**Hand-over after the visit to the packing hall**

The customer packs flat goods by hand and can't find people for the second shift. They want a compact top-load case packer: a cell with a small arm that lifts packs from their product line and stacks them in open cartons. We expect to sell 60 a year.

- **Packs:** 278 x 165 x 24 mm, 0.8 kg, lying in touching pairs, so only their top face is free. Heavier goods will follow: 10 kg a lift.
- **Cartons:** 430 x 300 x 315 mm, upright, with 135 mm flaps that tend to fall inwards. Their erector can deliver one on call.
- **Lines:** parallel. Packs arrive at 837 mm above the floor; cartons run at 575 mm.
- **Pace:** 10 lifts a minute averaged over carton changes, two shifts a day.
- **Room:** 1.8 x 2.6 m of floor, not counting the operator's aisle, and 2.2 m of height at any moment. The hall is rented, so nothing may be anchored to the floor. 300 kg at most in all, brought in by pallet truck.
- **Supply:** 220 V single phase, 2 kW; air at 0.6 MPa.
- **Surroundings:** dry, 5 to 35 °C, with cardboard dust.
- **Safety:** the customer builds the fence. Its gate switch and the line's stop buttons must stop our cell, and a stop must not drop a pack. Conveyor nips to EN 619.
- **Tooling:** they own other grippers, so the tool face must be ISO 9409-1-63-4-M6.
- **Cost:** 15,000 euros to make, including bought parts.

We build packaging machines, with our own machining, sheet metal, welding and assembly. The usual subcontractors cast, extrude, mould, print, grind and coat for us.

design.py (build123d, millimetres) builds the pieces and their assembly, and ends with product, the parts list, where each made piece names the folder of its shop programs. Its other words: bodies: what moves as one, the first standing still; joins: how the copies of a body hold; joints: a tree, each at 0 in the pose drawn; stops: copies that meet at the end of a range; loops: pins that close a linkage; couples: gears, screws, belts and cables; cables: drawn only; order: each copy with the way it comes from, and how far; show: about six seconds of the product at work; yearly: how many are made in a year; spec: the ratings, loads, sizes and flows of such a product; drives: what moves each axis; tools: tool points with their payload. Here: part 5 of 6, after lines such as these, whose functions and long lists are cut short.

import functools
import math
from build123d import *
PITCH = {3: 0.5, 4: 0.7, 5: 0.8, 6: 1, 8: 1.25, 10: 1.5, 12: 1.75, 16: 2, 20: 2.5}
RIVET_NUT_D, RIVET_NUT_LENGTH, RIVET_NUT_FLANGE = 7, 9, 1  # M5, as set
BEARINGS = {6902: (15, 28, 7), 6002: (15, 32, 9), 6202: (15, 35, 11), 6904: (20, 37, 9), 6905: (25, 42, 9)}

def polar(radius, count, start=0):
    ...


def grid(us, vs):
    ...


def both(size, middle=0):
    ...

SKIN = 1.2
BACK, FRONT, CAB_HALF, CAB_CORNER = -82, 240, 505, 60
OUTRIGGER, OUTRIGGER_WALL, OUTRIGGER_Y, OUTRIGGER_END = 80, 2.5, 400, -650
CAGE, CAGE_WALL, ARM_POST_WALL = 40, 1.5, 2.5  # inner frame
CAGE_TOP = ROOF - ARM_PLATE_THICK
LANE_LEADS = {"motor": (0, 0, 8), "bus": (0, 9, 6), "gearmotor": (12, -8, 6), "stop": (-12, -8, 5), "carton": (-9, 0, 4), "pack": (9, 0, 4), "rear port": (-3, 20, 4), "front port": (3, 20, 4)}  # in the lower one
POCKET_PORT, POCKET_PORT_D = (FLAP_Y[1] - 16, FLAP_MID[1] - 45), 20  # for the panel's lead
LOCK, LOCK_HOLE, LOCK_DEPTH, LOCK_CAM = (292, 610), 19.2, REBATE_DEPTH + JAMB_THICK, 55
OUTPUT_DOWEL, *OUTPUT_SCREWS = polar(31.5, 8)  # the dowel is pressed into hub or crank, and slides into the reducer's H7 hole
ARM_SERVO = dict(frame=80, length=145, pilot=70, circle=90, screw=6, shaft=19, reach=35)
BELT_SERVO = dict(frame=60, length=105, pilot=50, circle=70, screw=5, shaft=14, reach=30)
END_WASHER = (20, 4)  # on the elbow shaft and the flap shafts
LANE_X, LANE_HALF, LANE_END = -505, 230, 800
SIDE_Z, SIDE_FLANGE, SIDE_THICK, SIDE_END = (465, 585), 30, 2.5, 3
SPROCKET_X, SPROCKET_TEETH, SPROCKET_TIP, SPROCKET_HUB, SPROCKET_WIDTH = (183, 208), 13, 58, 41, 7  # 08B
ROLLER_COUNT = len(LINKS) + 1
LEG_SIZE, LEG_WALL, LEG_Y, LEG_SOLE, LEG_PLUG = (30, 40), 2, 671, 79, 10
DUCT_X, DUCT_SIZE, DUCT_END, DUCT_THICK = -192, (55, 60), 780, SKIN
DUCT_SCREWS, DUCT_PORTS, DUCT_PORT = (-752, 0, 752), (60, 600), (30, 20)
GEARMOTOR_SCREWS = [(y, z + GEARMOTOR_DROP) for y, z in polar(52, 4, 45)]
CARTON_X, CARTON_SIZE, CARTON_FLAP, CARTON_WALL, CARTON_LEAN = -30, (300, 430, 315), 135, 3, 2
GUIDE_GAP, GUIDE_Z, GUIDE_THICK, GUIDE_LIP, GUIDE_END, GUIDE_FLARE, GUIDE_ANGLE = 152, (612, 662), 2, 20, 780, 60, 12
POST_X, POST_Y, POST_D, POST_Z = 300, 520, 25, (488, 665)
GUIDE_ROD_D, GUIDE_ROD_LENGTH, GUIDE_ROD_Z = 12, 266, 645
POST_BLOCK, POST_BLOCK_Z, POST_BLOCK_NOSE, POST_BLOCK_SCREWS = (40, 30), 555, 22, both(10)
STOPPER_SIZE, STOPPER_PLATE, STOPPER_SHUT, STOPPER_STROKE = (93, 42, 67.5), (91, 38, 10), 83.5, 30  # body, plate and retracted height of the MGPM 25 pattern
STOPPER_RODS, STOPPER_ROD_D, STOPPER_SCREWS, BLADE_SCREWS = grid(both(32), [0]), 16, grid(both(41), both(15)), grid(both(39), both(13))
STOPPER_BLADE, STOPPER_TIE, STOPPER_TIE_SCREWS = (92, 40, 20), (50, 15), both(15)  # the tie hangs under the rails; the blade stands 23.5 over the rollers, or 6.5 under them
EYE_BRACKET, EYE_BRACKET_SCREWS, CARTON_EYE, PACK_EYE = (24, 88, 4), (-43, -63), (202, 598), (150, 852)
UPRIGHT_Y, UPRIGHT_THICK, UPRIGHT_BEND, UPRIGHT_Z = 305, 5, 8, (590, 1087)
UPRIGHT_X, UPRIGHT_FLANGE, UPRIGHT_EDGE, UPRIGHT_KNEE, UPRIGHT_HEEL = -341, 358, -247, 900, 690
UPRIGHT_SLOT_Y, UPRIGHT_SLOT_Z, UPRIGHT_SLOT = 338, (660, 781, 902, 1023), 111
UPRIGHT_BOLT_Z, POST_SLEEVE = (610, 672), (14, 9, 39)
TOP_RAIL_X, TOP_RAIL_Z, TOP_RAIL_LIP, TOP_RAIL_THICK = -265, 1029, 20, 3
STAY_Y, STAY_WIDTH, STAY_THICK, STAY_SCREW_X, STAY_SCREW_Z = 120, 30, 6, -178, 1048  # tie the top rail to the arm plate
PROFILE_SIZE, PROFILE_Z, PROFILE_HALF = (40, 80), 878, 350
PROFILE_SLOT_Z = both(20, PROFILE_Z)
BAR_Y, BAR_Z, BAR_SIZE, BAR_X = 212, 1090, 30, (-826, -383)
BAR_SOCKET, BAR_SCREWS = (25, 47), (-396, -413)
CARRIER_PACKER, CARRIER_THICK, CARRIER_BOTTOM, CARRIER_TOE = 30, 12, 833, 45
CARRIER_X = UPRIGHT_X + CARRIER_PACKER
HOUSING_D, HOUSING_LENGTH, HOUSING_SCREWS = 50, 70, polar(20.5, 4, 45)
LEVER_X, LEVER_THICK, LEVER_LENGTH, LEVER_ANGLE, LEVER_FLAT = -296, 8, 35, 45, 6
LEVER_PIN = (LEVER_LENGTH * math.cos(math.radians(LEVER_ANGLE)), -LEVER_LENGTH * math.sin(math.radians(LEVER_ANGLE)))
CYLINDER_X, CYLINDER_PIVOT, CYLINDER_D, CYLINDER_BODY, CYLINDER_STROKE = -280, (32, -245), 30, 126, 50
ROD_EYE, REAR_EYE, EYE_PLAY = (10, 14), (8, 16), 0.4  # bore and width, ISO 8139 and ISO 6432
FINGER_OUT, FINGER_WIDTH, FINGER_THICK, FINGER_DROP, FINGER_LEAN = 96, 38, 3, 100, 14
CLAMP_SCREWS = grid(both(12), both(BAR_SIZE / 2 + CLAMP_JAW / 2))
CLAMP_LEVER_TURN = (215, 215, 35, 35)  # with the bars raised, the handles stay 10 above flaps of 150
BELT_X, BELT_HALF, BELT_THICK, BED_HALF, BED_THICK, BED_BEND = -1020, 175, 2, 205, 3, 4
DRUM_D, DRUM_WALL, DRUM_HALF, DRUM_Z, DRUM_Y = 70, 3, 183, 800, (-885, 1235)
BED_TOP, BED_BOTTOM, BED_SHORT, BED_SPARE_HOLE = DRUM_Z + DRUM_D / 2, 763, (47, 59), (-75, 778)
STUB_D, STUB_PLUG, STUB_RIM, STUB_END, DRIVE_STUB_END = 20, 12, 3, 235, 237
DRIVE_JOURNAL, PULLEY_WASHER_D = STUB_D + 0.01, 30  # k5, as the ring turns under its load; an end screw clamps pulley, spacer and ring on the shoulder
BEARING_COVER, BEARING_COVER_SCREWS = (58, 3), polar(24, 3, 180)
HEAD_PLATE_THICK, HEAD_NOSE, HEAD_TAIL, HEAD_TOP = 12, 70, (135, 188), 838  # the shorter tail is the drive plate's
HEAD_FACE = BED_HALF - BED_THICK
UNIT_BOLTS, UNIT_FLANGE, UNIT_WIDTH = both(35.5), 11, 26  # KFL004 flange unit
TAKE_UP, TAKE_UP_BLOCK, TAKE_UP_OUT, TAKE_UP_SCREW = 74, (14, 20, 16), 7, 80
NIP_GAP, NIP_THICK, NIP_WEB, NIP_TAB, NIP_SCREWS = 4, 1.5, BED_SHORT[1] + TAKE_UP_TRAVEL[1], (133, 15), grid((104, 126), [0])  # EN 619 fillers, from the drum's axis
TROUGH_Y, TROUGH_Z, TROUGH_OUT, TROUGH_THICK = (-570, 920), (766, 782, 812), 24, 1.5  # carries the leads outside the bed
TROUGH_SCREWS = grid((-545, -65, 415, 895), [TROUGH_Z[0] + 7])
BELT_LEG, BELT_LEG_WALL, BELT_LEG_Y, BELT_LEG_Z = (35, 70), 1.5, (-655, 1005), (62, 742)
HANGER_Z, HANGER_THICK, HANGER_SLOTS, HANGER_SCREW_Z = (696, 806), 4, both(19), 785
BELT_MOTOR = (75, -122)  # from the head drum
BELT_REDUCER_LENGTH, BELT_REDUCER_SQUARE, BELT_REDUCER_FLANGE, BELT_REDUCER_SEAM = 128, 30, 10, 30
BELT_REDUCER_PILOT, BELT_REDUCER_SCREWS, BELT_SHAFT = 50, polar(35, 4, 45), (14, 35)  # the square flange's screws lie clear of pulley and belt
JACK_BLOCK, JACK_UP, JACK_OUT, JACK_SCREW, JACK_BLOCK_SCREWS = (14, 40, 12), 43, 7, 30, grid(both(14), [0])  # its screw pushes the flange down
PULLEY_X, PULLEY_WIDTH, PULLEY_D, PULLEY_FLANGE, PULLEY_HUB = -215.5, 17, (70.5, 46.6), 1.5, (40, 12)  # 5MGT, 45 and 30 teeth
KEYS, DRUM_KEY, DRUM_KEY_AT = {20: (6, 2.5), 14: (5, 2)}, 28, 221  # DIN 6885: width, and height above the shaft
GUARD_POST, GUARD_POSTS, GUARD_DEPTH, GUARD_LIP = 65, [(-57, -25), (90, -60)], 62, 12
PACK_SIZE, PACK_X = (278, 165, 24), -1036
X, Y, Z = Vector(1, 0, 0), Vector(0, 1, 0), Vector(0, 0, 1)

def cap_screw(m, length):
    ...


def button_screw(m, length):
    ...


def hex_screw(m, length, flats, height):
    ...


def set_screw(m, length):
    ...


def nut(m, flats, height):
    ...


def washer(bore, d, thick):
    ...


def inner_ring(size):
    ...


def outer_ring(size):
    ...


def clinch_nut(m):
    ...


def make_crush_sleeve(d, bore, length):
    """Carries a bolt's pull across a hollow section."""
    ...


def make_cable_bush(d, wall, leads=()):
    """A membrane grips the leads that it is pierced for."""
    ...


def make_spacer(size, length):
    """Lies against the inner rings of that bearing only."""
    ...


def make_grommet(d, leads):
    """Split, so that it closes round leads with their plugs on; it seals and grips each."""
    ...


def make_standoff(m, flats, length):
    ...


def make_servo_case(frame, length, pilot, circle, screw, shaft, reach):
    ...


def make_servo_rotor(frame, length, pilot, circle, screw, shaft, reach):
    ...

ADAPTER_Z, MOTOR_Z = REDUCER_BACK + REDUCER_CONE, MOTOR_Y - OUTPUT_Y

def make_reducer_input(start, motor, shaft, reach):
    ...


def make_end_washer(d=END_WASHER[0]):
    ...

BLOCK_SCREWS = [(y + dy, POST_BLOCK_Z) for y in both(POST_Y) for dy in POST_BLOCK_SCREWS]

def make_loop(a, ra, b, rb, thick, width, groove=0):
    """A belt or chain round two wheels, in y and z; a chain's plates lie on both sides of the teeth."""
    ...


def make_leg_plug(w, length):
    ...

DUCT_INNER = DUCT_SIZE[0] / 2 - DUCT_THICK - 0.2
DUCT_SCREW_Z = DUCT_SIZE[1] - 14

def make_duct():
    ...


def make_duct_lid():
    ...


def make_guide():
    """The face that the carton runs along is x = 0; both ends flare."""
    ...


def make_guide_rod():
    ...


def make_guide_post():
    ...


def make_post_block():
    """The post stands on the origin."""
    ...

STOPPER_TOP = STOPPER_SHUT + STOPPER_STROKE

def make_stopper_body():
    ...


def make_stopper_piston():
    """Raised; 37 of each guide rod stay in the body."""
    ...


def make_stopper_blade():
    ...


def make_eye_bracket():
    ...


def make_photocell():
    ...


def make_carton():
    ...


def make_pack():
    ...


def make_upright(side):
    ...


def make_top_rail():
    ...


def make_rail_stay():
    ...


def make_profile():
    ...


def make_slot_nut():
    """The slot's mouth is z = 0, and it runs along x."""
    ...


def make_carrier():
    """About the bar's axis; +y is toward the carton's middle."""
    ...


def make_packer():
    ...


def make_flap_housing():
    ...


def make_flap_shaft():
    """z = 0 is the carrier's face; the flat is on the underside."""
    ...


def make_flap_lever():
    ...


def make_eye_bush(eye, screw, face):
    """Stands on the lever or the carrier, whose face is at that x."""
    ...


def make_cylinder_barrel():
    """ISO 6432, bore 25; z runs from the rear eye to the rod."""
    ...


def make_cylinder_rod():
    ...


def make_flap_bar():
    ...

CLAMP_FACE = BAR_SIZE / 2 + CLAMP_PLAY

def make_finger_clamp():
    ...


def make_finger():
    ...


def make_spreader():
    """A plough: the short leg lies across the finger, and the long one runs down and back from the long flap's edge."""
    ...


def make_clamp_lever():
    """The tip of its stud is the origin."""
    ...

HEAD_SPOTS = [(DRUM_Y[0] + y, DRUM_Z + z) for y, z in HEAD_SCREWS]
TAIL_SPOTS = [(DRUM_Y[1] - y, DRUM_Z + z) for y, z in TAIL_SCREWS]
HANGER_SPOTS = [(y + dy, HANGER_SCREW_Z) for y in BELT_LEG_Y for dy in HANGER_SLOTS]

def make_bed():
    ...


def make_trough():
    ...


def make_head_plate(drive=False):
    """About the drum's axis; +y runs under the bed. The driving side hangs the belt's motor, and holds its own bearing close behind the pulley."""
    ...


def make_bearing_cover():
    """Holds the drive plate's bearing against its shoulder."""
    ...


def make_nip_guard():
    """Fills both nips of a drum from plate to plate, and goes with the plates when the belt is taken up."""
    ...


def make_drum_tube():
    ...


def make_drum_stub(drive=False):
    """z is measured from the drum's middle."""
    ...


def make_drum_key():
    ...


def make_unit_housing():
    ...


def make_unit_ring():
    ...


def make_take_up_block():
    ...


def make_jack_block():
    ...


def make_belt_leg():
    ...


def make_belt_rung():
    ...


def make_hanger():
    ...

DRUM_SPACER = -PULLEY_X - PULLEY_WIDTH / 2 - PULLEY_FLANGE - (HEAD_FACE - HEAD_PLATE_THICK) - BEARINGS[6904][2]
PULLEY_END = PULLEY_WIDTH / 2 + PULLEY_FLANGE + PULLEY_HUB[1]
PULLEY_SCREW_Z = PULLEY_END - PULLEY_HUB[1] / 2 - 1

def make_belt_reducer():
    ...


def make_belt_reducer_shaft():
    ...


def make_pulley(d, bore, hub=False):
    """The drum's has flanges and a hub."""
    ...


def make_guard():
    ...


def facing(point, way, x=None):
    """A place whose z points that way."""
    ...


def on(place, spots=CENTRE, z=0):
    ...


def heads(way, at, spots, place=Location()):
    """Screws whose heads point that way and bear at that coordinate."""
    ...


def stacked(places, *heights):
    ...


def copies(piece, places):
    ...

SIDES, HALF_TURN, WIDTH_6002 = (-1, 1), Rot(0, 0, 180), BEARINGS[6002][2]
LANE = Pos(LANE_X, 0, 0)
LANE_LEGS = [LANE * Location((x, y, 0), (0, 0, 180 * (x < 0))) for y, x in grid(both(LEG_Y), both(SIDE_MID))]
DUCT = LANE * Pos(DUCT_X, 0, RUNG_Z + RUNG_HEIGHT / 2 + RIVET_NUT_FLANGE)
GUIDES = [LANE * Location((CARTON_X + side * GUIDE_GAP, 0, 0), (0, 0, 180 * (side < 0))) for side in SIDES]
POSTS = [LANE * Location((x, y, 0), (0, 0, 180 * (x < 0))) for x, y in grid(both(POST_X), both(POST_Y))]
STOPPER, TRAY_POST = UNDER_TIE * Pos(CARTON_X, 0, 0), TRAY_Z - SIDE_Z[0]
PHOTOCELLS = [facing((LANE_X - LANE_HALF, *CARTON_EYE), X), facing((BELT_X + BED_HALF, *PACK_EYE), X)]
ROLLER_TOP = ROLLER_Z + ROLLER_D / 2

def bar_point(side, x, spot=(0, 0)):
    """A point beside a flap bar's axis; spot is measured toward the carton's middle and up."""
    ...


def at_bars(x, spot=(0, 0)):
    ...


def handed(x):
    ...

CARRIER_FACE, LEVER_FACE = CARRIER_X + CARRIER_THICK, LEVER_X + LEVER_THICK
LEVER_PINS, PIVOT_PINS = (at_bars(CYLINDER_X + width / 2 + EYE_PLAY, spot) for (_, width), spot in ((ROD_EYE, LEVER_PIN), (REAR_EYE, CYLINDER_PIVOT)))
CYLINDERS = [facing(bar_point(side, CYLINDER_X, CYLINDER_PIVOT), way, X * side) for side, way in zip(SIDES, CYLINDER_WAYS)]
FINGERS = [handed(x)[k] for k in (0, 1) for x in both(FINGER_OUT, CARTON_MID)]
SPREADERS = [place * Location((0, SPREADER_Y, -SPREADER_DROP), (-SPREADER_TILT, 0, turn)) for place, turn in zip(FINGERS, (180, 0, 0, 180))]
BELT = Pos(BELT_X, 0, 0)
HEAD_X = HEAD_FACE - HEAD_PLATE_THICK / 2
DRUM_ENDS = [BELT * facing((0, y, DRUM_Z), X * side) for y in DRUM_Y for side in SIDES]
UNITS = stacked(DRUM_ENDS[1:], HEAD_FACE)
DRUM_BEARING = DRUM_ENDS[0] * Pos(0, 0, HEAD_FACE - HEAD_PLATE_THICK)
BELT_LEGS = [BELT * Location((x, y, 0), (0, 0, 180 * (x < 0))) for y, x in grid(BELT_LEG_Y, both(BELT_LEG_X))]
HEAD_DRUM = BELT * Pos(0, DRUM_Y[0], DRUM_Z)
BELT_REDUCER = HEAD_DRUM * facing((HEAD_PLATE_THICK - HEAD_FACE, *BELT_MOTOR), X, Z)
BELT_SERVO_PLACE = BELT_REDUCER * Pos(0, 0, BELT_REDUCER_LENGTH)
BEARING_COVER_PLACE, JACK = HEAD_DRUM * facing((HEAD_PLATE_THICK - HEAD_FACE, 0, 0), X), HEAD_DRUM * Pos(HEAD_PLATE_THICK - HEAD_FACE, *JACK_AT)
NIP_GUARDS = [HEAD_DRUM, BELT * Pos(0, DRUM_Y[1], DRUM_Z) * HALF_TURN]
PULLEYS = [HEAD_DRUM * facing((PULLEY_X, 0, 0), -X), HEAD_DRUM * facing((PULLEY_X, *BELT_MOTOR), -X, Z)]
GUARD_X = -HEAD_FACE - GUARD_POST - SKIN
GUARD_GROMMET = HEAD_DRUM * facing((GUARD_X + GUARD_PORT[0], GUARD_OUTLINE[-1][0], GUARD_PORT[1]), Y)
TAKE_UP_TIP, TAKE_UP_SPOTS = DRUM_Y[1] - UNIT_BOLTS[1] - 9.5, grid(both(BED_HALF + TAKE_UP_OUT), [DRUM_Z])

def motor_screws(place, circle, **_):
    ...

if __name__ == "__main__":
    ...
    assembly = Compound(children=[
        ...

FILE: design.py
        *copies(nut(16, 24, 8), stacked(LANE_LEGS, LEG_SOLE - 8) + stacked(BELT_LEGS, BELT_LEG_Z[0] - 8)),  # Small foot nut
        DUCT * make_duct(),  # Cable duct-1
        DUCT * make_duct_lid(),  # Duct lid-1
        *copies(make_cable_bush(DUCT_PORT[0], DUCT_THICK), [spot for side in SIDES for spot in heads(X * side, side * DUCT_INNER, grid(DUCT_PORTS, DUCT_PORT[1:]), DUCT)]),  # Duct bush
        *copies(button_screw(5, 12), on(DUCT, grid([0], both(LEG_Y)), DUCT_THICK)),  # Duct screw
        *copies(clinch_nut(3), heads(-X, DUCT_INNER - DUCT_THICK, grid(DUCT_SCREWS, [DUCT_SCREW_Z]), DUCT)),  # Lid nut
        *copies(button_screw(3, 6), heads(X, DUCT_SIZE[0] / 2, grid(DUCT_SCREWS, [DUCT_SCREW_Z]), DUCT)),  # Lid screw
        *copies(make_guide(), GUIDES),  # Carton guide
        *copies(make_guide_rod(), [guide * facing((GUIDE_THICK, y, GUIDE_ROD_Z), X) for guide in GUIDES for y in both(POST_Y)]),  # Guide rod
        *copies(make_guide_post(), stacked(POSTS, POST_Z[0])),  # Guide post
        *copies(make_post_block(), stacked(POSTS, POST_BLOCK_Z)),  # Post block
        *copies(button_screw(6, 16), [screw for side in SIDES for screw in heads(X * -side, side * LANE_HALF, BLOCK_SCREWS, LANE)]),  # Block screw
        *copies(set_screw(8, 10), stacked(POSTS, GUIDE_ROD_Z + GUIDE_ROD_D / 2 + 10) + [post * facing((POST_D / 2 + 10, 0, POST_BLOCK_Z), X) for post in POSTS]),  # Post screw
        STOPPER * make_stopper_body(),  # Stopper cylinder-1
        STOPPER * make_stopper_piston(),  # Stopper piston-1
        STOPPER * Pos(0, 0, STOPPER_TOP) * make_stopper_blade(),  # Stopper blade-1
        *copies(button_screw(6, 30), on(STOPPER, BLADE_SCREWS, STOPPER_TOP + STOPPER_BLADE[2])),  # Blade screw
        *copies(cap_screw(6, 25), heads(-Z, -STOPPER_TIE[1], STOPPER_SCREWS, STOPPER)),  # Stopper screw
        *copies(make_eye_bracket(), PHOTOCELLS),  # Photocell bracket
        *copies(make_photocell(), PHOTOCELLS),  # Photocell
        *copies(nut(12, 18, 6), stacked(PHOTOCELLS, EYE_BRACKET[2])),  # Photocell nut
        *copies(clinch_nut(5), [spot for place, wall in zip(PHOTOCELLS, (SIDE_THICK, BED_THICK)) for spot in heads(-Z, -wall, grid([0], EYE_BRACKET_SCREWS), place)]),  # Bracket nut
        *copies(button_screw(5, 10), [screw for place in PHOTOCELLS for screw in on(place, grid([0], EYE_BRACKET_SCREWS), EYE_BRACKET[2])]),  # Photocell screw
        LANE * Pos(CARTON_X, 0, ROLLER_TOP) * make_carton(),  # Carton-1

        Location() * make_upright(-1),  # Near upright-1
        Location() * make_upright(1),  # Far upright-1
        Pos(TOP_RAIL_X, 0, TOP_RAIL_Z) * make_top_rail(),  # Top rail-1
        *copies(make_rail_stay(), [Pos(0, y, 0) for y in both(STAY_Y)]),  # Rail stay
        *copies(cap_screw(6, 16), heads(-Z, CAGE_TOP - STAY_THICK, grid([STAY_SCREW_X], both(STAY_Y)))),  # Stay screw
        *copies(button_screw(6, 10), heads(-X, TOP_RAIL_X, grid(both(STAY_Y), [STAY_SCREW_Z]))),  # Top rail screw
        *copies(cap_screw(8, 55), heads(-X, BACK - UPRIGHT_THICK, grid(both(OUTRIGGER_Y), UPRIGHT_BOLT_Z))),  # Upright bolt
        *copies(make_crush_sleeve(*POST_SLEEVE), heads(X, BACK + SKIN + CAGE_WALL, grid(both(OUTRIGGER_Y), UPRIGHT_BOLT_Z))),  # Post sleeve
        *copies(nut(8, 13, 6.8), heads(X, BACK + SKIN + CAGE_WALL + POST_SLEEVE[2], grid(both(OUTRIGGER_Y), UPRIGHT_BOLT_Z))),  # Upright nut
        Pos(UPRIGHT_X - PROFILE_SIZE[0] / 2, 0, PROFILE_Z) * make_profile(),  # Profile-1
        *copies(make_slot_nut(), heads(X, UPRIGHT_X, grid((*both(BAR_Y), *both(UPRIGHT_SLOT_Y)), PROFILE_SLOT_Z))),  # Slot nut
        *copies(button_screw(8, 16), heads(X, UPRIGHT_X + UPRIGHT_THICK, grid(both(UPRIGHT_SLOT_Y), PROFILE_SLOT_Z))),  # Profile screw

        *copies(make_packer(), [Pos(UPRIGHT_X, y, PROFILE_Z) for y in both(BAR_Y)]),  # Packer
        *copies(make_carrier(), handed(CARRIER_X + CARRIER_THICK / 2)),  # Flap carrier
        *copies(washer(8.4, 16, 1.6), heads(X, CARRIER_FACE, grid(both(BAR_Y), PROFILE_SLOT_Z))),  # Carrier washer
        *copies(button_screw(8, 55), heads(X, CARRIER_FACE + 1.6, grid(both(BAR_Y), PROFILE_SLOT_Z))),  # Carrier screw
        *copies(make_flap_housing(), at_bars(CARRIER_X)),  # Flap housing
        *copies(button_screw(4, 20), [screw for place in at_bars(CARRIER_FACE) for screw in on(place, HOUSING_SCREWS)]),  # Housing screw
        *copies(inner_ring(6002), stacked(at_bars(CARRIER_X), -HOUSING_LENGTH, -WIDTH_6002)),  # Flap inner ring
        *copies(outer_ring(6002), stacked(at_bars(CARRIER_X), -HOUSING_LENGTH, -WIDTH_6002)),  # Flap outer ring
        *copies(make_spacer(6002, HOUSING_LENGTH - 2 * WIDTH_6002), at_bars(CARRIER_X - HOUSING_LENGTH + WIDTH_6002)),  # Flap sleeve
        *copies(make_spacer(6002, LEVER_X - CARRIER_X), at_bars(CARRIER_X)),  # Flap spacer
        *copies(make_flap_shaft(), at_bars(CARRIER_X)),  # Flap shaft
        *copies(make_flap_lever(), handed(LEVER_X + LEVER_THICK / 2)),  # Flap lever
        *copies(make_eye_bush(ROD_EYE, 6, LEVER_FACE), at_bars(LEVER_FACE, LEVER_PIN)),  # Lever bush
        *copies(make_eye_bush(REAR_EYE, 5, CARRIER_FACE), at_bars(CARRIER_FACE, CYLINDER_PIVOT)),  # Pivot bush
        *copies(washer(6.4, 12, 1.6), LEVER_PINS),  # Bush washer
        *copies(washer(5.3, 10, 1), PIVOT_PINS),  # Pivot washer
        *copies(button_screw(6, 25), stacked(LEVER_PINS, 1.6)),  # Lever screw
        *copies(button_screw(5, 40), stacked(PIVOT_PINS, 1)),  # Pivot screw
        *copies(make_cylinder_barrel(), CYLINDERS),  # Flap cylinder
        *copies(make_cylinder_rod(), CYLINDERS),  # Flap piston
        *copies(make_flap_bar(), [Pos(bar_point(side, CARRIER_X)) for side in SIDES]),  # Flap bar
        *copies(button_screw(6, 20), [facing(bar_point(side, x, (-BAR_SIZE / 2, 0)), Y * side) for side in SIDES for x in BAR_SCREWS]),  # Bar screw
        *copies(make_finger_clamp(), FINGERS),  # Finger clamp
        *copies(make_finger(), FINGERS),  # Finger
        *copies(make_spreader(), SPREADERS),  # Spreader
        *copies(button_screw(4, 10), [screw for place in FINGERS for screw in heads(Y, CLAMP_FACE + FINGER_THICK, CLAMP_SCREWS, place)]),  # Finger screw
        *copies(make_clamp_lever(), [Location(place.position + Z * BAR_SIZE / 2, (0, 0, turn)) for place, turn in zip(FINGERS, CLAMP_LEVER_TURN)]),  # Clamp lever

        BELT * make_bed(),  # Slider bed-1
        HEAD_DRUM * Pos(-HEAD_X, 0, 0) * make_head_plate(drive=True),  # Drive plate-1
        *copies(make_head_plate(), [HEAD_DRUM * Pos(HEAD_X, 0, 0)] + [BELT * Pos(x, DRUM_Y[1], DRUM_Z) * HALF_TURN for x in both(HEAD_X)]),  # Drum plate
        *copies(button_screw(6, 12), [screw for side in SIDES for screw in heads(X * side, side * BED_HALF, HEAD_SPOTS + TAIL_SPOTS, BELT)]),  # Drum plate screw
        *copies(make_drum_tube(), DRUM_ENDS[1::2]),  # Drum tube
        DRUM_ENDS[0] * make_drum_stub(drive=True),  # Drive stub-1
        DRUM_BEARING * inner_ring(6904),  # Drum inner ring-1
        DRUM_BEARING * outer_ring(6904),  # Drum outer ring-1
        DRUM_BEARING * Pos(0, 0, BEARINGS[6904][2]) * make_spacer(6904, DRUM_SPACER),  # Drum spacer-1
        BEARING_COVER_PLACE * make_bearing_cover(),  # Bearing cover-1
        *copies(button_screw(3, 10), on(BEARING_COVER_PLACE, BEARING_COVER_SCREWS, BEARING_COVER[1])),  # Bearing cover screw
        DRUM_ENDS[0] * make_drum_key(),  # Drum key-1
        *copies(make_drum_stub(), DRUM_ENDS[1:]),  # Drum stub
        *copies(make_unit_housing(), UNITS),  # Unit housing
        *copies(make_unit_ring(), UNITS),  # Unit ring
        *copies(set_screw(5, 5), [place * facing((0, STUB_D / 2 + 5, UNIT_WIDTH - 5), Y) for place in UNITS]),  # Unit set screw
        *copies(button_screw(8, 20), [screw for place in UNITS for screw in on(place, grid(UNIT_BOLTS, [0]), UNIT_FLANGE)]),  # Unit screw
        *copies(make_nip_guard(), NIP_GUARDS),  # Nip guard
        *copies(button_screw(5, 10), [screw for side in SIDES for place in NIP_GUARDS for screw in heads(X * -side, side * (HEAD_FACE - HEAD_PLATE_THICK - NIP_THICK), NIP_SCREWS, place)]),  # Nip guard screw
        *copies(make_take_up_block(), [BELT * Location((x, DRUM_Y[1] - TAKE_UP, DRUM_Z), (0, 0, 180 * (x < 0))) for x in both(BED_HALF)]),  # Take up block
        *copies(hex_screw(6, TAKE_UP_SCREW, 10, 4), heads(-Y, TAKE_UP_TIP - TAKE_UP_SCREW, TAKE_UP_SPOTS, BELT)),  # Take up screw
        *copies(nut(6, 10, 5.2), heads(-Y, DRUM_Y[1] - TAKE_UP - TAKE_UP_BLOCK[1] / 2, TAKE_UP_SPOTS, BELT)),  # Take up nut
        BELT * Pos(-BED_HALF, 0, 0) * make_trough(),  # Lead trough-1
        *copies(clinch_nut(4), heads(X, -HEAD_FACE, TROUGH_SCREWS, BELT)),  # Trough nut
        *copies(button_screw(4, 8), heads(-X, -BED_HALF - TROUGH_THICK, TROUGH_SCREWS, BELT)),  # Trough screw
        BELT * make_loop((DRUM_Y[0], DRUM_Z), DRUM_D / 2, (DRUM_Y[1], DRUM_Z), DRUM_D / 2, BELT_THICK, 2 * BELT_HALF),  # Conveyor belt-1
        *copies(make_belt_leg(), stacked(BELT_LEGS, BELT_LEG_Z[0] + LEG_PLUG)),  # Belt leg
        *copies(make_leg_plug(*BELT_LEG), stacked(BELT_LEGS, BELT_LEG_Z[0])),  # Belt leg plug
        *copies(make_belt_rung(), on(BELT, grid([0], BELT_LEG_Y), BELT_LEG_Z[0] + 2 + BELT_LEG[0] / 2)),  # Belt rung
        *copies(make_hanger(), [leg * Pos(BELT_LEG[0] / 2, 0, 0) for leg in BELT_LEGS]),  # Hanger
        *copies(clinch_nut(6), [place for side in SIDES for place in heads(X * -side, side * HEAD_FACE, HANGER_SPOTS, BELT)]),  # Hanger nut
        *copies(cap_screw(6, 12), [screw for side in SIDES for screw in heads(X * side, side * (BED_HALF + HANGER_THICK), HANGER_SPOTS, BELT)]),  # Hanger screw
        BELT_REDUCER * make_belt_reducer(),  # Belt reducer-1
        BELT_REDUCER * make_belt_reducer_shaft(),  # Belt reducer shaft-1
        BELT_REDUCER * make_reducer_input(70, BELT_REDUCER_LENGTH, BELT_SERVO["shaft"], BELT_SERVO["reach"]),  # Belt reducer input-1
        *copies(button_screw(5, 20), heads(-Z, -HEAD_PLATE_THICK, BELT_REDUCER_SCREWS, BELT_REDUCER)),  # Belt reducer screw
        JACK * make_jack_block(),  # Jack block-1
        *copies(cap_screw(5, 25), heads(X, JACK_BLOCK[0], JACK_BLOCK_SCREWS, JACK)),  # Jack block screw
        JACK * Pos(JACK_OUT, 0, BELT_SERVO["frame"] / 2 + 1 + JACK_SCREW - JACK_UP) * hex_screw(6, JACK_SCREW, 10, 4),  # Jack screw-1
        JACK * Pos(JACK_OUT, 0, JACK_BLOCK[2] / 2) * nut(6, 10, 5.2),  # Jack nut-1
        BELT_SERVO_PLACE * make_servo_case(**BELT_SERVO),  # Belt servo-1
        BELT_SERVO_PLACE * make_servo_rotor(**BELT_SERVO),  # Belt servo rotor-1
        *copies(cap_screw(5, 20), motor_screws(BELT_SERVO_PLACE, **BELT_SERVO)),  # Belt servo screw
        PULLEYS[0] * make_pulley(PULLEY_D[0], STUB_D, hub=True),  # Drum pulley-1
        PULLEYS[0] * Pos(0, 0, PULLEY_END) * make_end_washer(PULLEY_WASHER_D),  # Pulley washer-1
        PULLEYS[0] * Pos(0, 0, PULLEY_END + END_WASHER[1]) * button_screw(6, 16),  # Stub screw-1
        PULLEYS[1] * make_pulley(PULLEY_D[1], BELT_SHAFT[0]),  # Motor pulley-1
        *copies(set_screw(5, 8), [place * facing((bore / 2 + KEYS[bore][1] + 8, 0, z), X) for place, bore, z in zip(PULLEYS, KEYS, (PULLEY_SCREW_Z, 0))]),  # Pulley screw
        HEAD_DRUM * Pos(PULLEY_X, 0, 0) * make_loop((0, 0), PULLEY_D[0] / 2, BELT_MOTOR, PULLEY_D[1] / 2, 2, 15),  # Toothed belt-1
        *copies(make_standoff(5, 8, GUARD_POST), heads(-X, -HEAD_FACE, GUARD_POSTS, HEAD_DRUM)),  # Guard post
        HEAD_DRUM * Pos(GUARD_X, 0, 0) * make_guard(),  # Belt guard-1
        GUARD_GROMMET * make_grommet(POCKET_PORT_D, [(0, 0, LANE_LEADS["stop"][2])]),  # Guard grommet-1
        *copies(button_screw(5, 10), heads(-X, GUARD_X, GUARD_POSTS, HEAD_DRUM)),  # Guard screw
        *copies(make_pack(), [Pos(PACK_X, y, BED_TOP + BELT_THICK) for y in both(PACK_SIZE[1] / 2)]),  # Pack
    ])


# ================================================================ the product
WHITE, GREY, YELLOW, BLACK = "#f6f6f6 paint", "#d6d7d8 paint", "#dfc322 paint", "#1d1d1f paint"
BRIGHT, DARK, ZINC = "aluminium", "blackened steel", "zinc steel"
S235, DC01, C45, ALLOY, FREE_CUTTING, STAINLESS = "mild steel S235", "steel DC01", "steel C45", "alloy steel 42CrMo4", "free-cutting steel 11SMnPb30", "stainless steel 304"
AL6061, AL6063, AL5052 = "aluminium 6061-T6", "aluminium 6063-T6", "aluminium 5052-H32"


def made(material, finish, *names):
    return {name: {"folder": name.lower().replace(" ", "_"), "material": material, "finish": finish} for name in names}


def standard(size, *names, finish=ZINC):
    return {name: {"bought": size, "finish": finish} for name in names}


def unit(name, finish, grams, *threads, **more):
    return {"bought": name, "finish": finish, "grams": grams, **({"threads": list(threads)} if threads else {}), **more}


def thread(d, start, end, male=False, pitch=None):
    return {"male": male, "d": d, "pitch": pitch or PITCH[d], "from": list(start), "to": list(end)}


def threads(d, spots, start, end):
    return [thread(d, (u, v, start), (u, v, end)) for u, v in spots]


def axial(d, start, end, male=False, pitch=None):
    return thread(d, (0, 0, start), (0, 0, end), male, pitch)


def motor_threads(at, circle, screw, **_):
    return threads(screw, polar(circle / 2, 4, 45), at, at - 16)


ARM_REDUCER = "planetary reducer, flange output, size 110, 100:1, 5 arcmin, 215 N m, tapered output bearings for 430 N m of tilt"
ARM_MOTOR = "AC servo motor 80 frame 220 V 750 W 3000 rpm 2.4 N m, 24 V brake, 17 bit multi-turn absolute encoder with backup battery"
BELT_GEARBOX, BELT_MOTOR_NAME = "planetary reducer, size 60, 10:1, square flange with pilot 50 and four M5 on 70, keyed shaft 14 x 35", "AC servo motor 60 frame 220 V 400 W 3000 rpm 1.27 N m, 17 bit encoder"
GEARMOTOR_NAME, ROLLER_NAME = "gear motor 90 frame 220 V 90 W 18:1, 75 rpm, parallel shaft, with power socket", "conveyor roller 50 x 460, two sprockets 08B 13 teeth"
FLAP_CYLINDER, STOP_CYLINDER = "pneumatic cylinder ISO 6432 25 x 50, rod extended by 20, with rod eye and reed switches", "guided compact pneumatic cylinder 25 x 30, two rods of 16 in slide bearings"
HINGE_NAME, CASTER_NAME, LOCK_NAME = "friction hinge 45 x 42, 1 N m", "swivel caster 75", "quarter-turn cam lock M19"
DRUM_BEARING_NAME, ELBOW_BEARING_NAME = "sealed ball bearing 6904-2RS C3, 20 x 37 x 9", "sealed ball bearing 6905-2RS, 25 x 42 x 9"
ISOLATOR_NAME, PANEL_NAME, UNIT_NAME = "rotary isolator switch 230 V 25 A two pole", "touch panel 7 inch 24 V 8 W", "flange bearing unit KFL004"

PIECES = {
    # Laser-cut metal blanks pass the belt deburrer while they are flat, which breaks their edges 0.3 on both sides; the break isn't drawn
    **made(S235, GREY, "Outrigger", "Sole plate", "Base rail", "Rear post", "Front post", "Arm post", "Head rail", "Cage tie", "Arm plate", "Gusset"),
    **made(DC01, WHITE, "Cabinet floor", "Near wrap", "Far wrap", "Back panel", "Header", "Sill", "Roof", "Jamb", "Door", "Screen flap"),
    **made(S235, WHITE, "Handle"),
    **made(DC01, BLACK, "Screen pocket"),
    **made("galvanised steel DX51D", ZINC, "Backplate"),
    **made("FR4", "green", "Brake board"),
    **made(STAINLESS, "stainless steel", "Carton guide", "Guide rod", "Finger", "Spreader"),
    **made(S235, BLACK, "Bracket foot", "Near cheek", "Far cheek", "Brace", "Crank", "Bell crank", "Bell hub", "Buffer post", "Stop lug"),
    **made(AL6061, BLACK, "Wrist pot", "Ear plate", "Lug plate", "Wrist floor"),
    **made(S235, YELLOW, "Arm end plate", "Elbow boss", "Levelling rod", "Drive rod", "Rod eye", "Drive eye"),
    **made(S235, YELLOW, "Forearm tube", "Forearm hub", "Nose hub", "Tail collar", "Tail boss"),
    "Upper arm tube": {"folder": "upper_arm_tube", "material": S235, "finish": YELLOW, "inside": DARK},
    **made(S235, "#c9cacc paint", "Arm hub"),
    **made(C45, DARK, "Elbow shaft", "Wrist pin", "Tail pin", "Crank spacer"),
    **made(C45, YELLOW, "Rod pin", "Tail bush"),
    **made(ALLOY, DARK, "Flap shaft"),
    **made(FREE_CUTTING, DARK, "Elbow sleeve", "Elbow shim", "Bell sleeve", "Rod sleeve", "Rod spacer", "Wrist sleeve", "Wrist shim", "Flap sleeve", "Flap spacer", "Drive sleeve", "Drum spacer"),
    **made("brass C360", "brass", "Lever bush", "Pivot bush"),
    **made(AL6061, BRIGHT, "Tool flange", "Stem", "Stem foot", "Saddle", "Lane tie", "Stopper tie", "Guide post", "Post block", "Packer", "Flap carrier", "Flap housing"),
    **made(AL6061, BRIGHT, "Finger clamp", "Drive plate", "Drum plate", "Take up block", "Jack block", "Stopper blade", "Mounting plate"),
    **made(AL6063, BRIGHT, "Suction box", "Profile", "Flap bar"),
    **made(AL5052, BRIGHT, "Box cover", "Near upright", "Far upright", "Top rail", "Slider bed", "Photocell bracket", "Chain tray", "Chain comb", "Lead trough", "Bearing cover"),
    **made(AL5052, BLACK, "Nip guard"),
    **made("rubber EPDM", "grey rubber", "Box gasket"),
    **made("foam", "#9a9c9e plastic", "Suction foam"),
    **made(S235, GREY, "Idle rail", "Chain rail", "Rail end", "Gearmotor bracket", "Lane leg", "Lane leg plug", "Leg cap", "Lane rung", "Stringer", "Stringer plate"),
    **made(S235, GREY, "Belt leg", "Belt leg plug", "Belt rung", "Hanger", "Ballast angle"),
    **made(DC01, GREY, "Chain cover", "Cable duct", "Duct lid", "Belt guard", "Chain guard"),
    **made(S235, ZINC, "Post sleeve", "Leg sleeve", "Rail stay", "Flap lever", "Drum tube", "Drive stub", "Drum stub"),
    **made(C45, ZINC, "End washer", "Pulley washer"),

    # Socket screws are 12.9 and button heads 10.9; on the arm, the drums and the flap bars they go in with medium threadlocker.
    **standard("ISO4762 M4x60", "Ejector screw"), **standard("ISO4762 M5x20", "Saddle screw", "Belt servo screw", "Reducer screw"), **standard("ISO4762 M5x25", "Stem top screw", "Jack block screw"),
    **standard("ISO4762 M6x12", "Hanger screw"), **standard("ISO4762 M6x20", "Arm servo screw", finish=DARK),
    **standard("ISO4762 M6x25", "Arm hub screw", "Stopper screw", "Stopper tie screw"), **standard("ISO4762 M6x35", "Crank screw", finish=DARK), **standard("ISO4017 M6x80", "Take up screw"),
    **standard("ISO4017 M6x30", "Jack screw"), **standard("ISO7380 M3x10", "Bearing cover screw"), **standard("ISO7380 M6x30", "Blade screw"), **standard("ISO2338 4x12", "Stem dowel", finish="steel"),
    **standard("ISO4762 M8x16", "Caster screw"), **standard("ISO4762 M8x25", "Cheek screw"), **standard("ISO4762 M8x55", "Upright bolt"), **standard("ISO4762 M10x25", "Foot bolt", finish=DARK),
    **standard("ISO7380 M3x6", "Board screw", "Lid screw"), **standard("ISO7380 M4x6", "Rail screw", "Cover screw", "Chain guard screw"),
    **standard("ISO7380 M4x8", "Gear screw", "Air unit screw", "Catch screw", "Comb screw", "Trough screw"),
    **standard("ISO7380 M4x8", "Wrist pin screw", finish=DARK), **standard("ISO7380 M4x10", "Finger screw", "Clip screw"), **standard("ISO7380 M4x12", "Box screw", "Tail pin screw"), **standard("ISO7380 M4x20", "Housing screw"),
    **standard("ISO7380 M5x8", "Cam screw"), **standard("ISO7380 M5x10", "Guard screw", "Photocell screw", "Nip guard screw"), **standard("ISO7380 M5x12", "Backplate screw", "Duct screw", "Tray screw"),
    **standard("ISO7380 M5x14", "Elbow shaft screw", "Ballast screw"), **standard("ISO7380 M5x20", "Belt reducer screw"), **standard("ISO7380 M6x10", "Top rail screw"), **standard("ISO4762 M6x16", "Stay screw"),
    **standard("ISO7380 M6x12", "Drum plate screw"), **standard("ISO7380 M6x16", "End screw", "Stub screw", "Tie screw", "Gearmotor screw", "Block screw", "Leg cap screw"),
    **standard("ISO7380 M6x20", "Brace screw", finish=DARK), **standard("ISO7380 M6x20", "Bar screw", "Flange screw", "Stem screw"), **standard("ISO7380 M6x25", "Lever screw"), **standard("ISO7380 M5x40", "Pivot screw"),
    **standard("ISO7380 M6x50", "Stringer screw"), **standard("ISO7380 M8x16", "Roller screw", "Profile screw"), **standard("ISO7380 M8x20", "Unit screw"),
    **standard("ISO7380 M8x55", "Rod screw", finish=DARK), **standard("ISO7380 M8x50", "Bell screw", finish=DARK), **standard("ISO7380 M8x55", "Carrier screw"),
    **standard("ISO7380 M6x14", "Wrist shim screw", finish=DARK), **standard("ISO7380 M8x16", "Tail bush screw", finish=DARK), **standard("ISO2338 6x16", "Tool dowel", finish="steel"),
    **standard("ISO4026 M5x5", "Unit set screw"), **standard("ISO4026 M5x8", "Pulley screw"), **standard("ISO4026 M6x12", "Sprocket screw"), **standard("ISO4026 M8x10", "Post screw"),
    **standard("ISO4032 M4", "Pocket nut"), **standard("ISO4032 M6", "Earth nut", "Take up nut", "Jack nut"), **standard("ISO4032 M8", "Upright nut"), **standard("ISO4035 M12x1", "Photocell nut"),
    **standard("ISO4035 M16", "Small foot nut"), **standard("ISO4035 M16x1.5", "Inlet nut"), **standard("ISO4035 M20", "Large foot nut"),
    **standard("ISO7089 M5", "Pivot washer"), **standard("ISO7089 M6", "Bush washer"), **standard("ISO7089 M8", "Carrier washer"), **standard("FOOT 20x10", "Screen bumper", finish="black rubber"),
    **standard("ISO2338 6x20", "Cheek dowel", "Arm hub dowel", finish="steel"), **standard("ISO2338 6x32", "Crank dowel", finish="steel"), **standard("ISO2338 8x30", "Foot dowel", finish="steel"),
    **standard("STUD M4x10", "Pocket stud", finish=WHITE), **standard("STUD M6x16", "Earth stud"), **standard("STANDOFF M3x8", "Board standoff"),
    **standard("CLINCH M3", "Lid nut"), **standard("CLINCH M4", "Hinge nut", "Gear nut", "Cover nut", "Air unit nut", "Comb nut", "Trough nut"),
    **standard("CLINCH M5", "Bracket nut"), **standard("CLINCH M6", "Hanger nut", "Leg cap nut", "Stopper tie nut"),
    **standard("GLAND M16", "Mains gland", finish="black plastic"), **standard("ISO10642 M4x8", "Hinge screw"), **standard("ISO10642 M4x10", "Jamb screw"),
    **standard("BEARING 6902", "Rod inner ring", "Rod outer ring", finish=DARK), **standard("BEARING 6902", "Wrist inner ring", "Wrist outer ring", finish="steel"),
    **standard("BEARING 6202", "Drive inner ring", "Drive outer ring", finish=DARK),
    **standard("BEARING 6002", "Bell inner ring", "Bell outer ring", "Flap inner ring", "Flap outer ring", finish="steel"),

    "Elbow inner ring": unit(ELBOW_BEARING_NAME, "steel", 15, material="steel"),
    "Elbow outer ring": unit(ELBOW_BEARING_NAME, "steel", 27, material="steel"),
    "Drum inner ring": unit(DRUM_BEARING_NAME, "steel", 13, material="steel"),
    "Drum outer ring": unit(DRUM_BEARING_NAME, "steel", 24, material="steel"),
    "Drum key": unit("parallel key DIN 6885 A 6 x 6 x 28", "steel", 8, material="steel"),
    "Door seal": unit("self-adhesive EPDM foam seal 10 x 5, 2.8 m", "black rubber", 25, material="foam"),
    "Screen catch": unit("magnet catch 16 x 39, 20 N, tapped M4", "nickel", 35, axial(4, 0, 10), material="steel"),
    "Rivet nut": unit("knurled rivet nut M5, flat head", ZINC, 2, axial(5, -3, -RIVET_NUT_LENGTH), material="steel"),
    "Saddle nut": unit("square nut DIN 557 M5", ZINC, 1.5, axial(5, 0, -4), material="steel"),
    "Slot nut": unit("slot nut, slot 8, M8", ZINC, 10, axial(8, -3, -9.5), material="steel"),
    "Tube plug": unit("ribbed tube plug 80 x 80", "grey plastic", 35, material="HDPE"),
    "Large foot": unit("levelling foot 150, stem M20", "chrome", 1100, axial(20, 55, 165, male=True), material="steel"),
    "Small foot": unit("levelling foot 80, stem M16", "chrome", 330, axial(16, 46, 115, male=True), material="steel"),
    "Caster fork": unit(CASTER_NAME, ZINC, 330, material="steel"),
    "Caster wheel": unit(CASTER_NAME, "#c4c7ca plastic", 130, material="PA6"),
    "Fixed leaf": unit(HINGE_NAME, "chrome", 25, material="steel"),
    "Swinging leaf": unit(HINGE_NAME, "chrome", 22, material="steel"),
    "Touch panel": unit(PANEL_NAME, "#e9e9e9 plastic", 520, material="ABS"),
    "Touch glass": unit(PANEL_NAME, "black plastic", 60, material="glass"),
    "Door pull": unit("snap-in recessed pull 38 x 100", "black plastic", 20, material="ABS"),
    "Lock body": unit(LOCK_NAME, "chrome", 30, axial(19, 0, -LOCK_DEPTH, male=True, pitch=1), material="zinc"),
    "Lock plug": unit(LOCK_NAME, "chrome", 15, axial(5, -LOCK_DEPTH - 3, 6 - LOCK_DEPTH), material="zinc"),
    "Lock cam": unit("lock cam 55 with lead-in, square 8", ZINC, 25, material="steel"),
    "Lock nut": unit("lock nut M19 x 1", ZINC, 5, axial(19, 0, 4, pitch=1), material="steel"),
    "Filter fan": unit("snap-in filter fan 150, 24 V 5 W", "#b4b7b8 plastic", 450, material="ABS"),
    "Exhaust filter": unit("snap-in exhaust filter 150", "#b4b7b8 plastic", 150, material="ABS"),
    "Isolator plate": unit(ISOLATOR_NAME, "#b3141a plastic", 30, axial(22, 0, -14, male=True, pitch=1.5), material="PA6"),
    "Isolator knob": unit(ISOLATOR_NAME, "#d4591a plastic", 25, material="PA6"),
    "Isolator block": unit("switch block of the rotary isolator 230 V 25 A", "black plastic", 120, axial(22, -SKIN, -15, pitch=1.5), material="PA6"),
    "Push button": unit("flush push button 22, 24 V", "black plastic", 15, axial(22, 0, -14, male=True, pitch=1.5), material="PA6"),
    "Stop button": unit("emergency stop button 40, latching, 24 V", "red plastic", 35, axial(22, 0, -14, male=True, pitch=1.5), material="PA6"),
    "Brake release button": unit("shrouded push button 22, spring return, 24 V", "black plastic", 20, axial(22, 0, -14, male=True, pitch=1.5), material="PA6"),
    "Contact block": unit("two-channel contact block 24 V 6 A", "black plastic", 30, axial(22, -SKIN, -15, pitch=1.5), material="PA6"),
    "Air inlet": unit("bulkhead push-in union M16 x 1.5, tube 8", "nickel", 35, axial(16, 0, -16, male=True, pitch=1.5), material="brass"),
    "Arm grommet": unit("snap-in split grommet 60 for 12 plugged cables, with strain relief", "black rubber", 20, material="rubber"),
    "Lane grommet": unit("snap-in split grommet 60 for 8 plugged cables, with strain relief", "black rubber", 20, material="rubber"),
    "Pocket grommet": unit("snap-in split grommet 20", "black rubber", 3, material="rubber"),
    "Guard grommet": unit("snap-in split grommet 20", "black rubber", 3, material="rubber"),
    "Line socket": unit("panel socket M12, 8 poles, 24 V 2 A, thread M16 x 1.5", "nickel", 25, axial(16, 0, -12, male=True, pitch=1.5), material="brass"),
    "Cable bush": unit("snap-in split grommet 24 for 2 lines, with strain relief", "black plastic", 3, material="PA6"),
    "Nose grommet": unit("snap-in split grommet 20 for 2 lines and a wall of 2.5, with strain relief", "black plastic", 2, material="PA6"),
    "Pot grommet": unit("snap-in split grommet 20 for 2 lines and a wall of 4, with strain relief", "black plastic", 2, material="PA6"),
    "Port grommet": unit("oval edge grommet 60 x 24", "black rubber", 3, material="rubber"),
    "Lead clip": unit("screw-on cable clip 5", "black plastic", 1, material="PA6"),
    "Hose clip": unit("screw-on cable clip 8", "black plastic", 1, material="PA6"),
    "Cable clamp": unit("self-adhesive cable clamp 4", "white plastic", 1, material="PA6"),
    "Duct bush": unit("snap-in cable bush 30", "black plastic", 3, material="PA6"),
    "Device rail": unit("top hat rail 35 x 7.5 x 500", ZINC, 165, material="steel"),
    "Terminal rail": unit("top hat rail 35 x 7.5 x 180", ZINC, 60, material="steel"),
    "Breaker": unit("circuit breaker 230 V C16 two pole", "#e4e4e0 plastic", 240),
    "Contactor": unit("contactor 230 V 18 A with mirror contact, coil 24 V", "#5c6066 plastic", 340),
    "Safety relay": unit("two-channel safety relay 24 V 6 A, monitored reset, 3 instant contacts and 4 delayed by 0.3 s", "#e8c010 plastic", 350),
    "Power supply": unit("power supply 230 V to 24 V 120 W", BRIGHT, 600),
    "Controller": unit("motion controller 24 V 10 W, 4 axes, 16 inputs, 16 outputs", "#33363b plastic", 480),
    "Terminal strip": unit("terminal strip, 26 ways, 2.5 mm2, 230 V 24 A", "#9da0a3 plastic", 260),
    "Arm drive": unit("servo drive 220 V 750 W, 5.5 A, 17 A peak, safe torque off", "#3b3e43 plastic", 1100),
    "Belt drive": unit("servo drive 220 V 400 W, 2.8 A, 10 A peak, safe torque off", "#3b3e43 plastic", 950),
    "Mains filter": unit("mains filter 230 V 16 A", "nickel", 350),
    "Braking resistor": unit("braking resistor 50 ohm 100 W", BRIGHT, 160),
    "Speed controller": unit("motor speed controller 220 V 90 W", "#3b3e43 plastic", 300),
    "Valve island": unit("valve island, three 5/2 solenoid valves 24 V 3 W, D-sub socket", "#b9bcc0 plastic", 520),
    "Shut off valve": unit("lockable shut-off and vent valve G1/4", "#b9bcc0 plastic", 200),
    "Filter regulator": unit("filter regulator G1/4 with gauge and drain", "#b9bcc0 plastic", 330),
    "Dump valve": unit("soft-start and dump valve G1/4, 3/2 normally venting, 24 V 2 W, with pressure switch and inlet branch", "#b9bcc0 plastic", 420),
    "Buffer": unit("urethane buffer 30 x 18, stud M8", "black rubber", 28, axial(8, 0, -12, male=True), material="TPU"),
    "Bell cap": unit("sealing end cap 32 x 7, NBR on a steel cup", "black rubber", 6, material="rubber NBR"),
    "Reducer housing": unit(ARM_REDUCER, "chrome", 2700, material="steel"),
    "Reducer output": unit(ARM_REDUCER, DARK, 2300, *threads(6, OUTPUT_SCREWS, 0, 14), material="steel"),
    "Reducer input": unit(ARM_REDUCER, "steel", 350, material="steel"),
    "Motor adapter": unit(ARM_REDUCER, BLACK, 600, *motor_threads(MOTOR_Z, **ARM_SERVO), material="aluminium"),
    "Arm servo": unit(ARM_MOTOR, BLACK, 2300),
    "Arm servo rotor": unit(ARM_MOTOR, "steel", 700),
    "Ejector": unit("compact vacuum ejector 100 l/min with vacuum and blow-off valves, vacuum switch and M8 socket, 24 V 4 W", "#2a2c30 plastic", 190),
    "Hose fitting": unit("push-in fitting M10 x 1 with sealing ring, tube 8", "nickel", 14, axial(10, 0, -8, male=True, pitch=1), material="brass"),
    "Roller": unit(ROLLER_NAME, "chrome", 850, material="steel"),
    "Roller axle": unit(ROLLER_NAME, ZINC, 390, *[thread(8, (x, 0, 0), (x - math.copysign(18, x), 0, 0)) for x in both(LANE_HALF)], material="steel"),
    "Roller chain": unit("roller chain loop 08B, 28 links", DARK, 240, material="steel"),
    "Short chain": unit("roller chain loop 08B, 24 links", DARK, 205, material="steel"),
    "Long chain": unit("roller chain loop 08B, 32 links", DARK, 275, material="steel"),
    "Motor chain": unit("roller chain loop 08B, 38 links", DARK, 330, material="steel"),
    "Motor sprocket": unit("sprocket 08B 13 teeth, bore 15", DARK, 270, thread(6, (11, 7.5, 0), (11, SPROCKET_HUB / 2, 0)), material="steel"),
    "Gearmotor": unit(GEARMOTOR_NAME, "#6d7176 paint", 3700, *[thread(6, (0, y, z), (-14, y, z)) for y, z in GEARMOTOR_SCREWS]),
    "Gearmotor shaft": unit(GEARMOTOR_NAME, "steel", 300),
    "Stopper cylinder": unit(STOP_CYLINDER, BRIGHT, 580, *threads(6, STOPPER_SCREWS, 0, 12)),
    "Stopper piston": unit(STOP_CYLINDER, "steel", 560, *threads(6, BLADE_SCREWS, STOPPER_TOP, STOPPER_TOP - STOPPER_PLATE[2])),
    "Photocell": unit("diffuse photocell M12, 24 V", "nickel", 25, axial(12, -22, 22, male=True, pitch=1)),
    "Flap cylinder": unit(FLAP_CYLINDER, "stainless steel", 230),
    "Flap piston": unit(FLAP_CYLINDER, "chrome", 140),
    "Clamp lever": unit("adjustable clamp lever M6 x 12", "chrome", 55, axial(6, 0, 12, male=True), material="zinc"),
    "Unit housing": unit(UNIT_NAME, BRIGHT, 90, material="zinc"),
    "Unit ring": unit(UNIT_NAME, "chrome", 70, thread(5, (0, STUB_D / 2, UNIT_WIDTH - 5), (0, 15, UNIT_WIDTH - 5)), material="steel"),
    "Conveyor belt": unit("PU conveyor belt 350 x 2 x 4445 with spiral lace", "#5f7868 plastic", 3600, material="TPU"),
    "Belt reducer": unit(BELT_GEARBOX, "chrome", 700, *threads(5, BELT_REDUCER_SCREWS, 0, BELT_REDUCER_FLANGE), *motor_threads(BELT_REDUCER_LENGTH, **BELT_SERVO)),
    "Belt reducer shaft": unit(BELT_GEARBOX, "steel", 300),
    "Belt reducer input": unit(BELT_GEARBOX, "steel", 120),
    "Belt servo": unit(BELT_MOTOR_NAME, BLACK, 950),
    "Belt servo rotor": unit(BELT_MOTOR_NAME, "steel", 300),
    "Drum pulley": unit("toothed pulley 5MGT 45 teeth, flanged, bore 20 with keyway", BRIGHT, 240, thread(5, (12.8, 0, PULLEY_SCREW_Z), (PULLEY_HUB[0] / 2, 0, PULLEY_SCREW_Z)), material="aluminium"),
    "Motor pulley": unit("toothed pulley 5MGT 30 teeth, bore 14 with keyway", DARK, 230, thread(5, (9.3, 0, 0), (PULLEY_D[1] / 2, 0, 0)), material="steel"),
    "Toothed belt": unit("toothed belt 475-5MGT-15", "black rubber", 29, material="rubber"),
    "Guard post": unit("hexagon spacer M5 x 65", ZINC, 26, axial(5, 0, -10, male=True), axial(5, GUARD_POST, GUARD_POST - 15), material="steel"),
    "Tray post": unit("hexagon spacer M5 x 30", ZINC, 12, axial(5, 0, -10, male=True), axial(5, TRAY_POST, TRAY_POST - 15), material="steel"),
    "Carton": unit("carton 430 x 300 x 315", "#85603f paint", 520, material="card", prop=True),
    "Pack": unit("product pack 278 x 165 x 24", "#ececec plastic", 800, material="card", prop=True),
}

def tags(text):
    """Copies by name and number: "Sole plate 1 3, Outrigger 1-2, Roof"."""
    found = []
    for item in text.split(", "):
        name = item.rstrip("0123456789- ")
        for span in item[len(name):].split() or ["1"]:
            first, _, last = span.partition("-")
            found += [f"{name}-{k}" for k in range(int(first), int(last or first) + 1)]
    return found


def joined(how, *pairs):
    """Each pair is "these: those", one to one or all to one."""
    sides = [[tags(side) for side in pair.split(": ")] for pair in pairs]
    return [[a, those[k * len(those) // len(these)], how] for these, those in sides for k, a in enumerate(these)]


def xyz(v):
    return [round(c, 3) for c in Vector(v)]


# ---------------------------------------------------------------- what moves
PIN_SCREWS = {1: "Rod screw 1", 2: "Bell screw 1", 3: "Bell screw 2", 4: "Rod screw 2", 5: "Rod screw 3"}


def eye(k):
    """The kind of the k-th eye of all, and its number among that kind."""
    return ("Rod", k) if k < 5 else ("Drive", k - 4)


def inner_rings(k):
    kind, n = eye(k)
    return f"{kind} inner ring {2 * n - 1}-{2 * n}, {kind} sleeve {n}"


def pin(k):
    return f"{inner_rings(k)}, Rod spacer {k}, Rod pin {k}, {PIN_SCREWS[k]}"


def rod(tube, k):
    kind, n = eye(k)
    return f"{tube}, {kind} eye {n}-{n + 1}, {kind} outer ring {2 * n - 1}-{2 * n + 2}"


def flap_bar(k):
    pair = f"{2 * k - 1}-{2 * k}"
    return (f"Flap shaft {k}, Flap inner ring {pair}, Flap sleeve {k}, Flap spacer {k}, Flap lever {k}, End washer {k + 1}, End screw {k + 1}, Lever bush {k}, Bush washer {k}, "
            f"Lever screw {k}, Flap bar {k}, Bar screw {pair}, Finger clamp {pair}, Finger {pair}, Spreader {pair}, Clamp lever {pair}, Finger screw {8 * k - 7}-{8 * k}")


ROLLER_NUMBERS, FLAP_SIDES = range(1, ROLLER_COUNT + 1), {"near": 1, "far": 2}
BODIES = {
    "frame": "Outrigger 1-2",
    "upper arm": "Reducer output 1, Arm hub, Arm hub screw 1-7, Arm hub dowel, Stop lug, Arm end plate, Upper arm tube, Cable bush, Elbow boss 1-2, Elbow shaft, Elbow shaft screw 1-3, "
                 "Elbow inner ring 1-2, Elbow sleeve, Elbow shim, Bell inner ring 1-2, Bell sleeve, End washer 1, End screw 1",
    "crank": f"Reducer output 2, Crank, Crank spacer, Crank screw 1-7, Crank dowel, Buffer 4, {pin(5)}",
    "forearm": f"Forearm tube, Port grommet, Nose grommet, Forearm hub, Nose hub, Tail collar, Tail boss, Elbow outer ring 1-2, Wrist outer ring 1-2, {inner_rings(6)}, "
               "Tail pin, Tail pin screw 1-2, Tail bush, Tail bush screw",
    "bell crank": f"Bell crank, Bell hub, Bell outer ring 1-2, Bell cap, {pin(2)}, {pin(3)}",
    "rear rod": rod("Levelling rod 1", 1), "front rod": rod("Levelling rod 2", 3), "drive rod": rod("Drive rod", 5),
    "wrist": f"Wrist pot, Pot grommet, Ear plate, Lug plate, Wrist floor, Wrist pin, Wrist pin screw 1-2, Wrist inner ring 1-2, Wrist sleeve, Wrist shim, Wrist shim screw, {pin(4)}, Ejector, "
             "Ejector screw 1-2, Tool flange, Flange screw 1-4, Stem, Stem top screw 1-6, Stem dowel, Stem foot, Saddle, Tool dowel 1-2, Stem screw 1-4, Saddle screw 1-4, Saddle nut 1-4, "
             "Suction box, Box gasket 1-2, Box cover 1-2, Box screw 1-8, Hose fitting, Suction foam",
    "shoulder rotor": "Reducer input 1, Arm servo rotor 1", "crank rotor": "Reducer input 2, Arm servo rotor 2",
    "head drum": "Drum tube 1, Drive stub, Drum stub 1, Drum inner ring, Drum spacer, Drum key, Unit ring 1, Unit set screw 1, Drum pulley, Pulley screw 1, Pulley washer, Stub screw",
    "tail drum": "Drum tube 2, Drum stub 2-3, Unit ring 2-3, Unit set screw 2-3",
    "belt pulley": "Belt reducer shaft, Motor pulley, Pulley screw 2", "belt rotor": "Belt reducer input, Belt servo rotor",
    "lane sprocket": "Gearmotor shaft, Motor sprocket, Sprocket screw", **{f"roller {k}": f"Roller {k}" for k in ROLLER_NUMBERS},
    "stopper": "Stopper piston, Stopper blade, Blade screw 1-4",
    **{f"{side} {name}": text for side, k in FLAP_SIDES.items() for name, text in (("bar", flap_bar(k)), ("cylinder", f"Flap cylinder {k}"), ("piston", f"Flap piston {k}"))},
    "door": "Door, Screen pocket, Screen bumper, Screen catch, Catch screw, Pocket grommet, Pocket stud 1-4, Pocket nut 1-4, Swinging leaf 1-2, Fixed leaf 3-4, Hinge screw 1-8, Hinge nut 5-12, Door pull, "
            "Lock body, Lock nut, Earth stud 3, Earth nut 3, Cable clamp 2",
    "lock": "Lock plug, Lock cam, Cam screw", "screen": "Screen flap, Handle, Swinging leaf 3-4, Hinge screw 9-12, Hinge nut 13-16, Touch panel, Touch glass"}

JOINS = [
    *joined("weld", "Sole plate 1 3 2 4: Outrigger 1-2", "Base rail 1-2: Outrigger 1", "Base rail 1-2: Outrigger 2", "Rear post 1-2: Outrigger 1-2", "Front post 1-2: Outrigger 1-2", "Arm post 1-2: Base rail 1",
            "Rear post 1-2, Front post 1-2: Head rail 1-2", "Arm post 1-2: Head rail 1", "Cage tie 1-4: Head rail 1", "Cage tie 1-4: Head rail 2", "Head rail 1, Cage tie 3-4, Gusset 1-2: Arm plate",
            "Gusset 1-2: Arm post 1-2", "Base rail 1-2, Outrigger 1-2: Cabinet floor", "Jamb 1-2: Front post 1-2", "Rear post 1, Front post 1, Jamb 1: Near wrap",
            "Rear post 2, Front post 2, Jamb 2: Far wrap",
            "Back panel, Header, Sill, Roof: Near wrap", "Back panel, Header, Sill, Roof: Far wrap", "Back panel, Header: Roof", "Arm post 1-2: Back panel", "Handle: Screen flap"),
    *joined("weld", "Buffer post: Bracket foot", "Stop lug: Arm hub", "Arm hub, Upper arm tube: Arm end plate", "Elbow boss 1-2: Upper arm tube", "Forearm hub, Nose hub, Tail collar, Tail boss: Forearm tube",
            "Bell hub: Bell crank", "Rod eye 1-4: Levelling rod 1-2", "Drive eye 1-2: Drive rod", "Ear plate, Lug plate, Wrist floor: Wrist pot", "Stem foot: Stem"),
    *joined("weld", "Rail end 1-4: Idle rail, Chain rail", "Lane leg plug 1-4: Lane leg 1-4", "Leg cap 1-4: Lane leg 1-4", "Lane leg 1-4: Lane rung 1-2", "Stringer plate 1-2: Stringer",
            "Gearmotor bracket: Lane leg 4", "Guide rod 1-4: Carton guide 1-2", "Near upright, Far upright: Top rail", "Spreader 1-4: Finger 1-4", "Take up block 1-2: Slider bed",
            "Drive stub, Drum stub 1-3: Drum tube 1-2", "Belt leg plug 1-4: Belt leg 1-4", "Belt leg 1-4: Belt rung 1-2", "Hanger 1-4: Belt leg 1-4"),
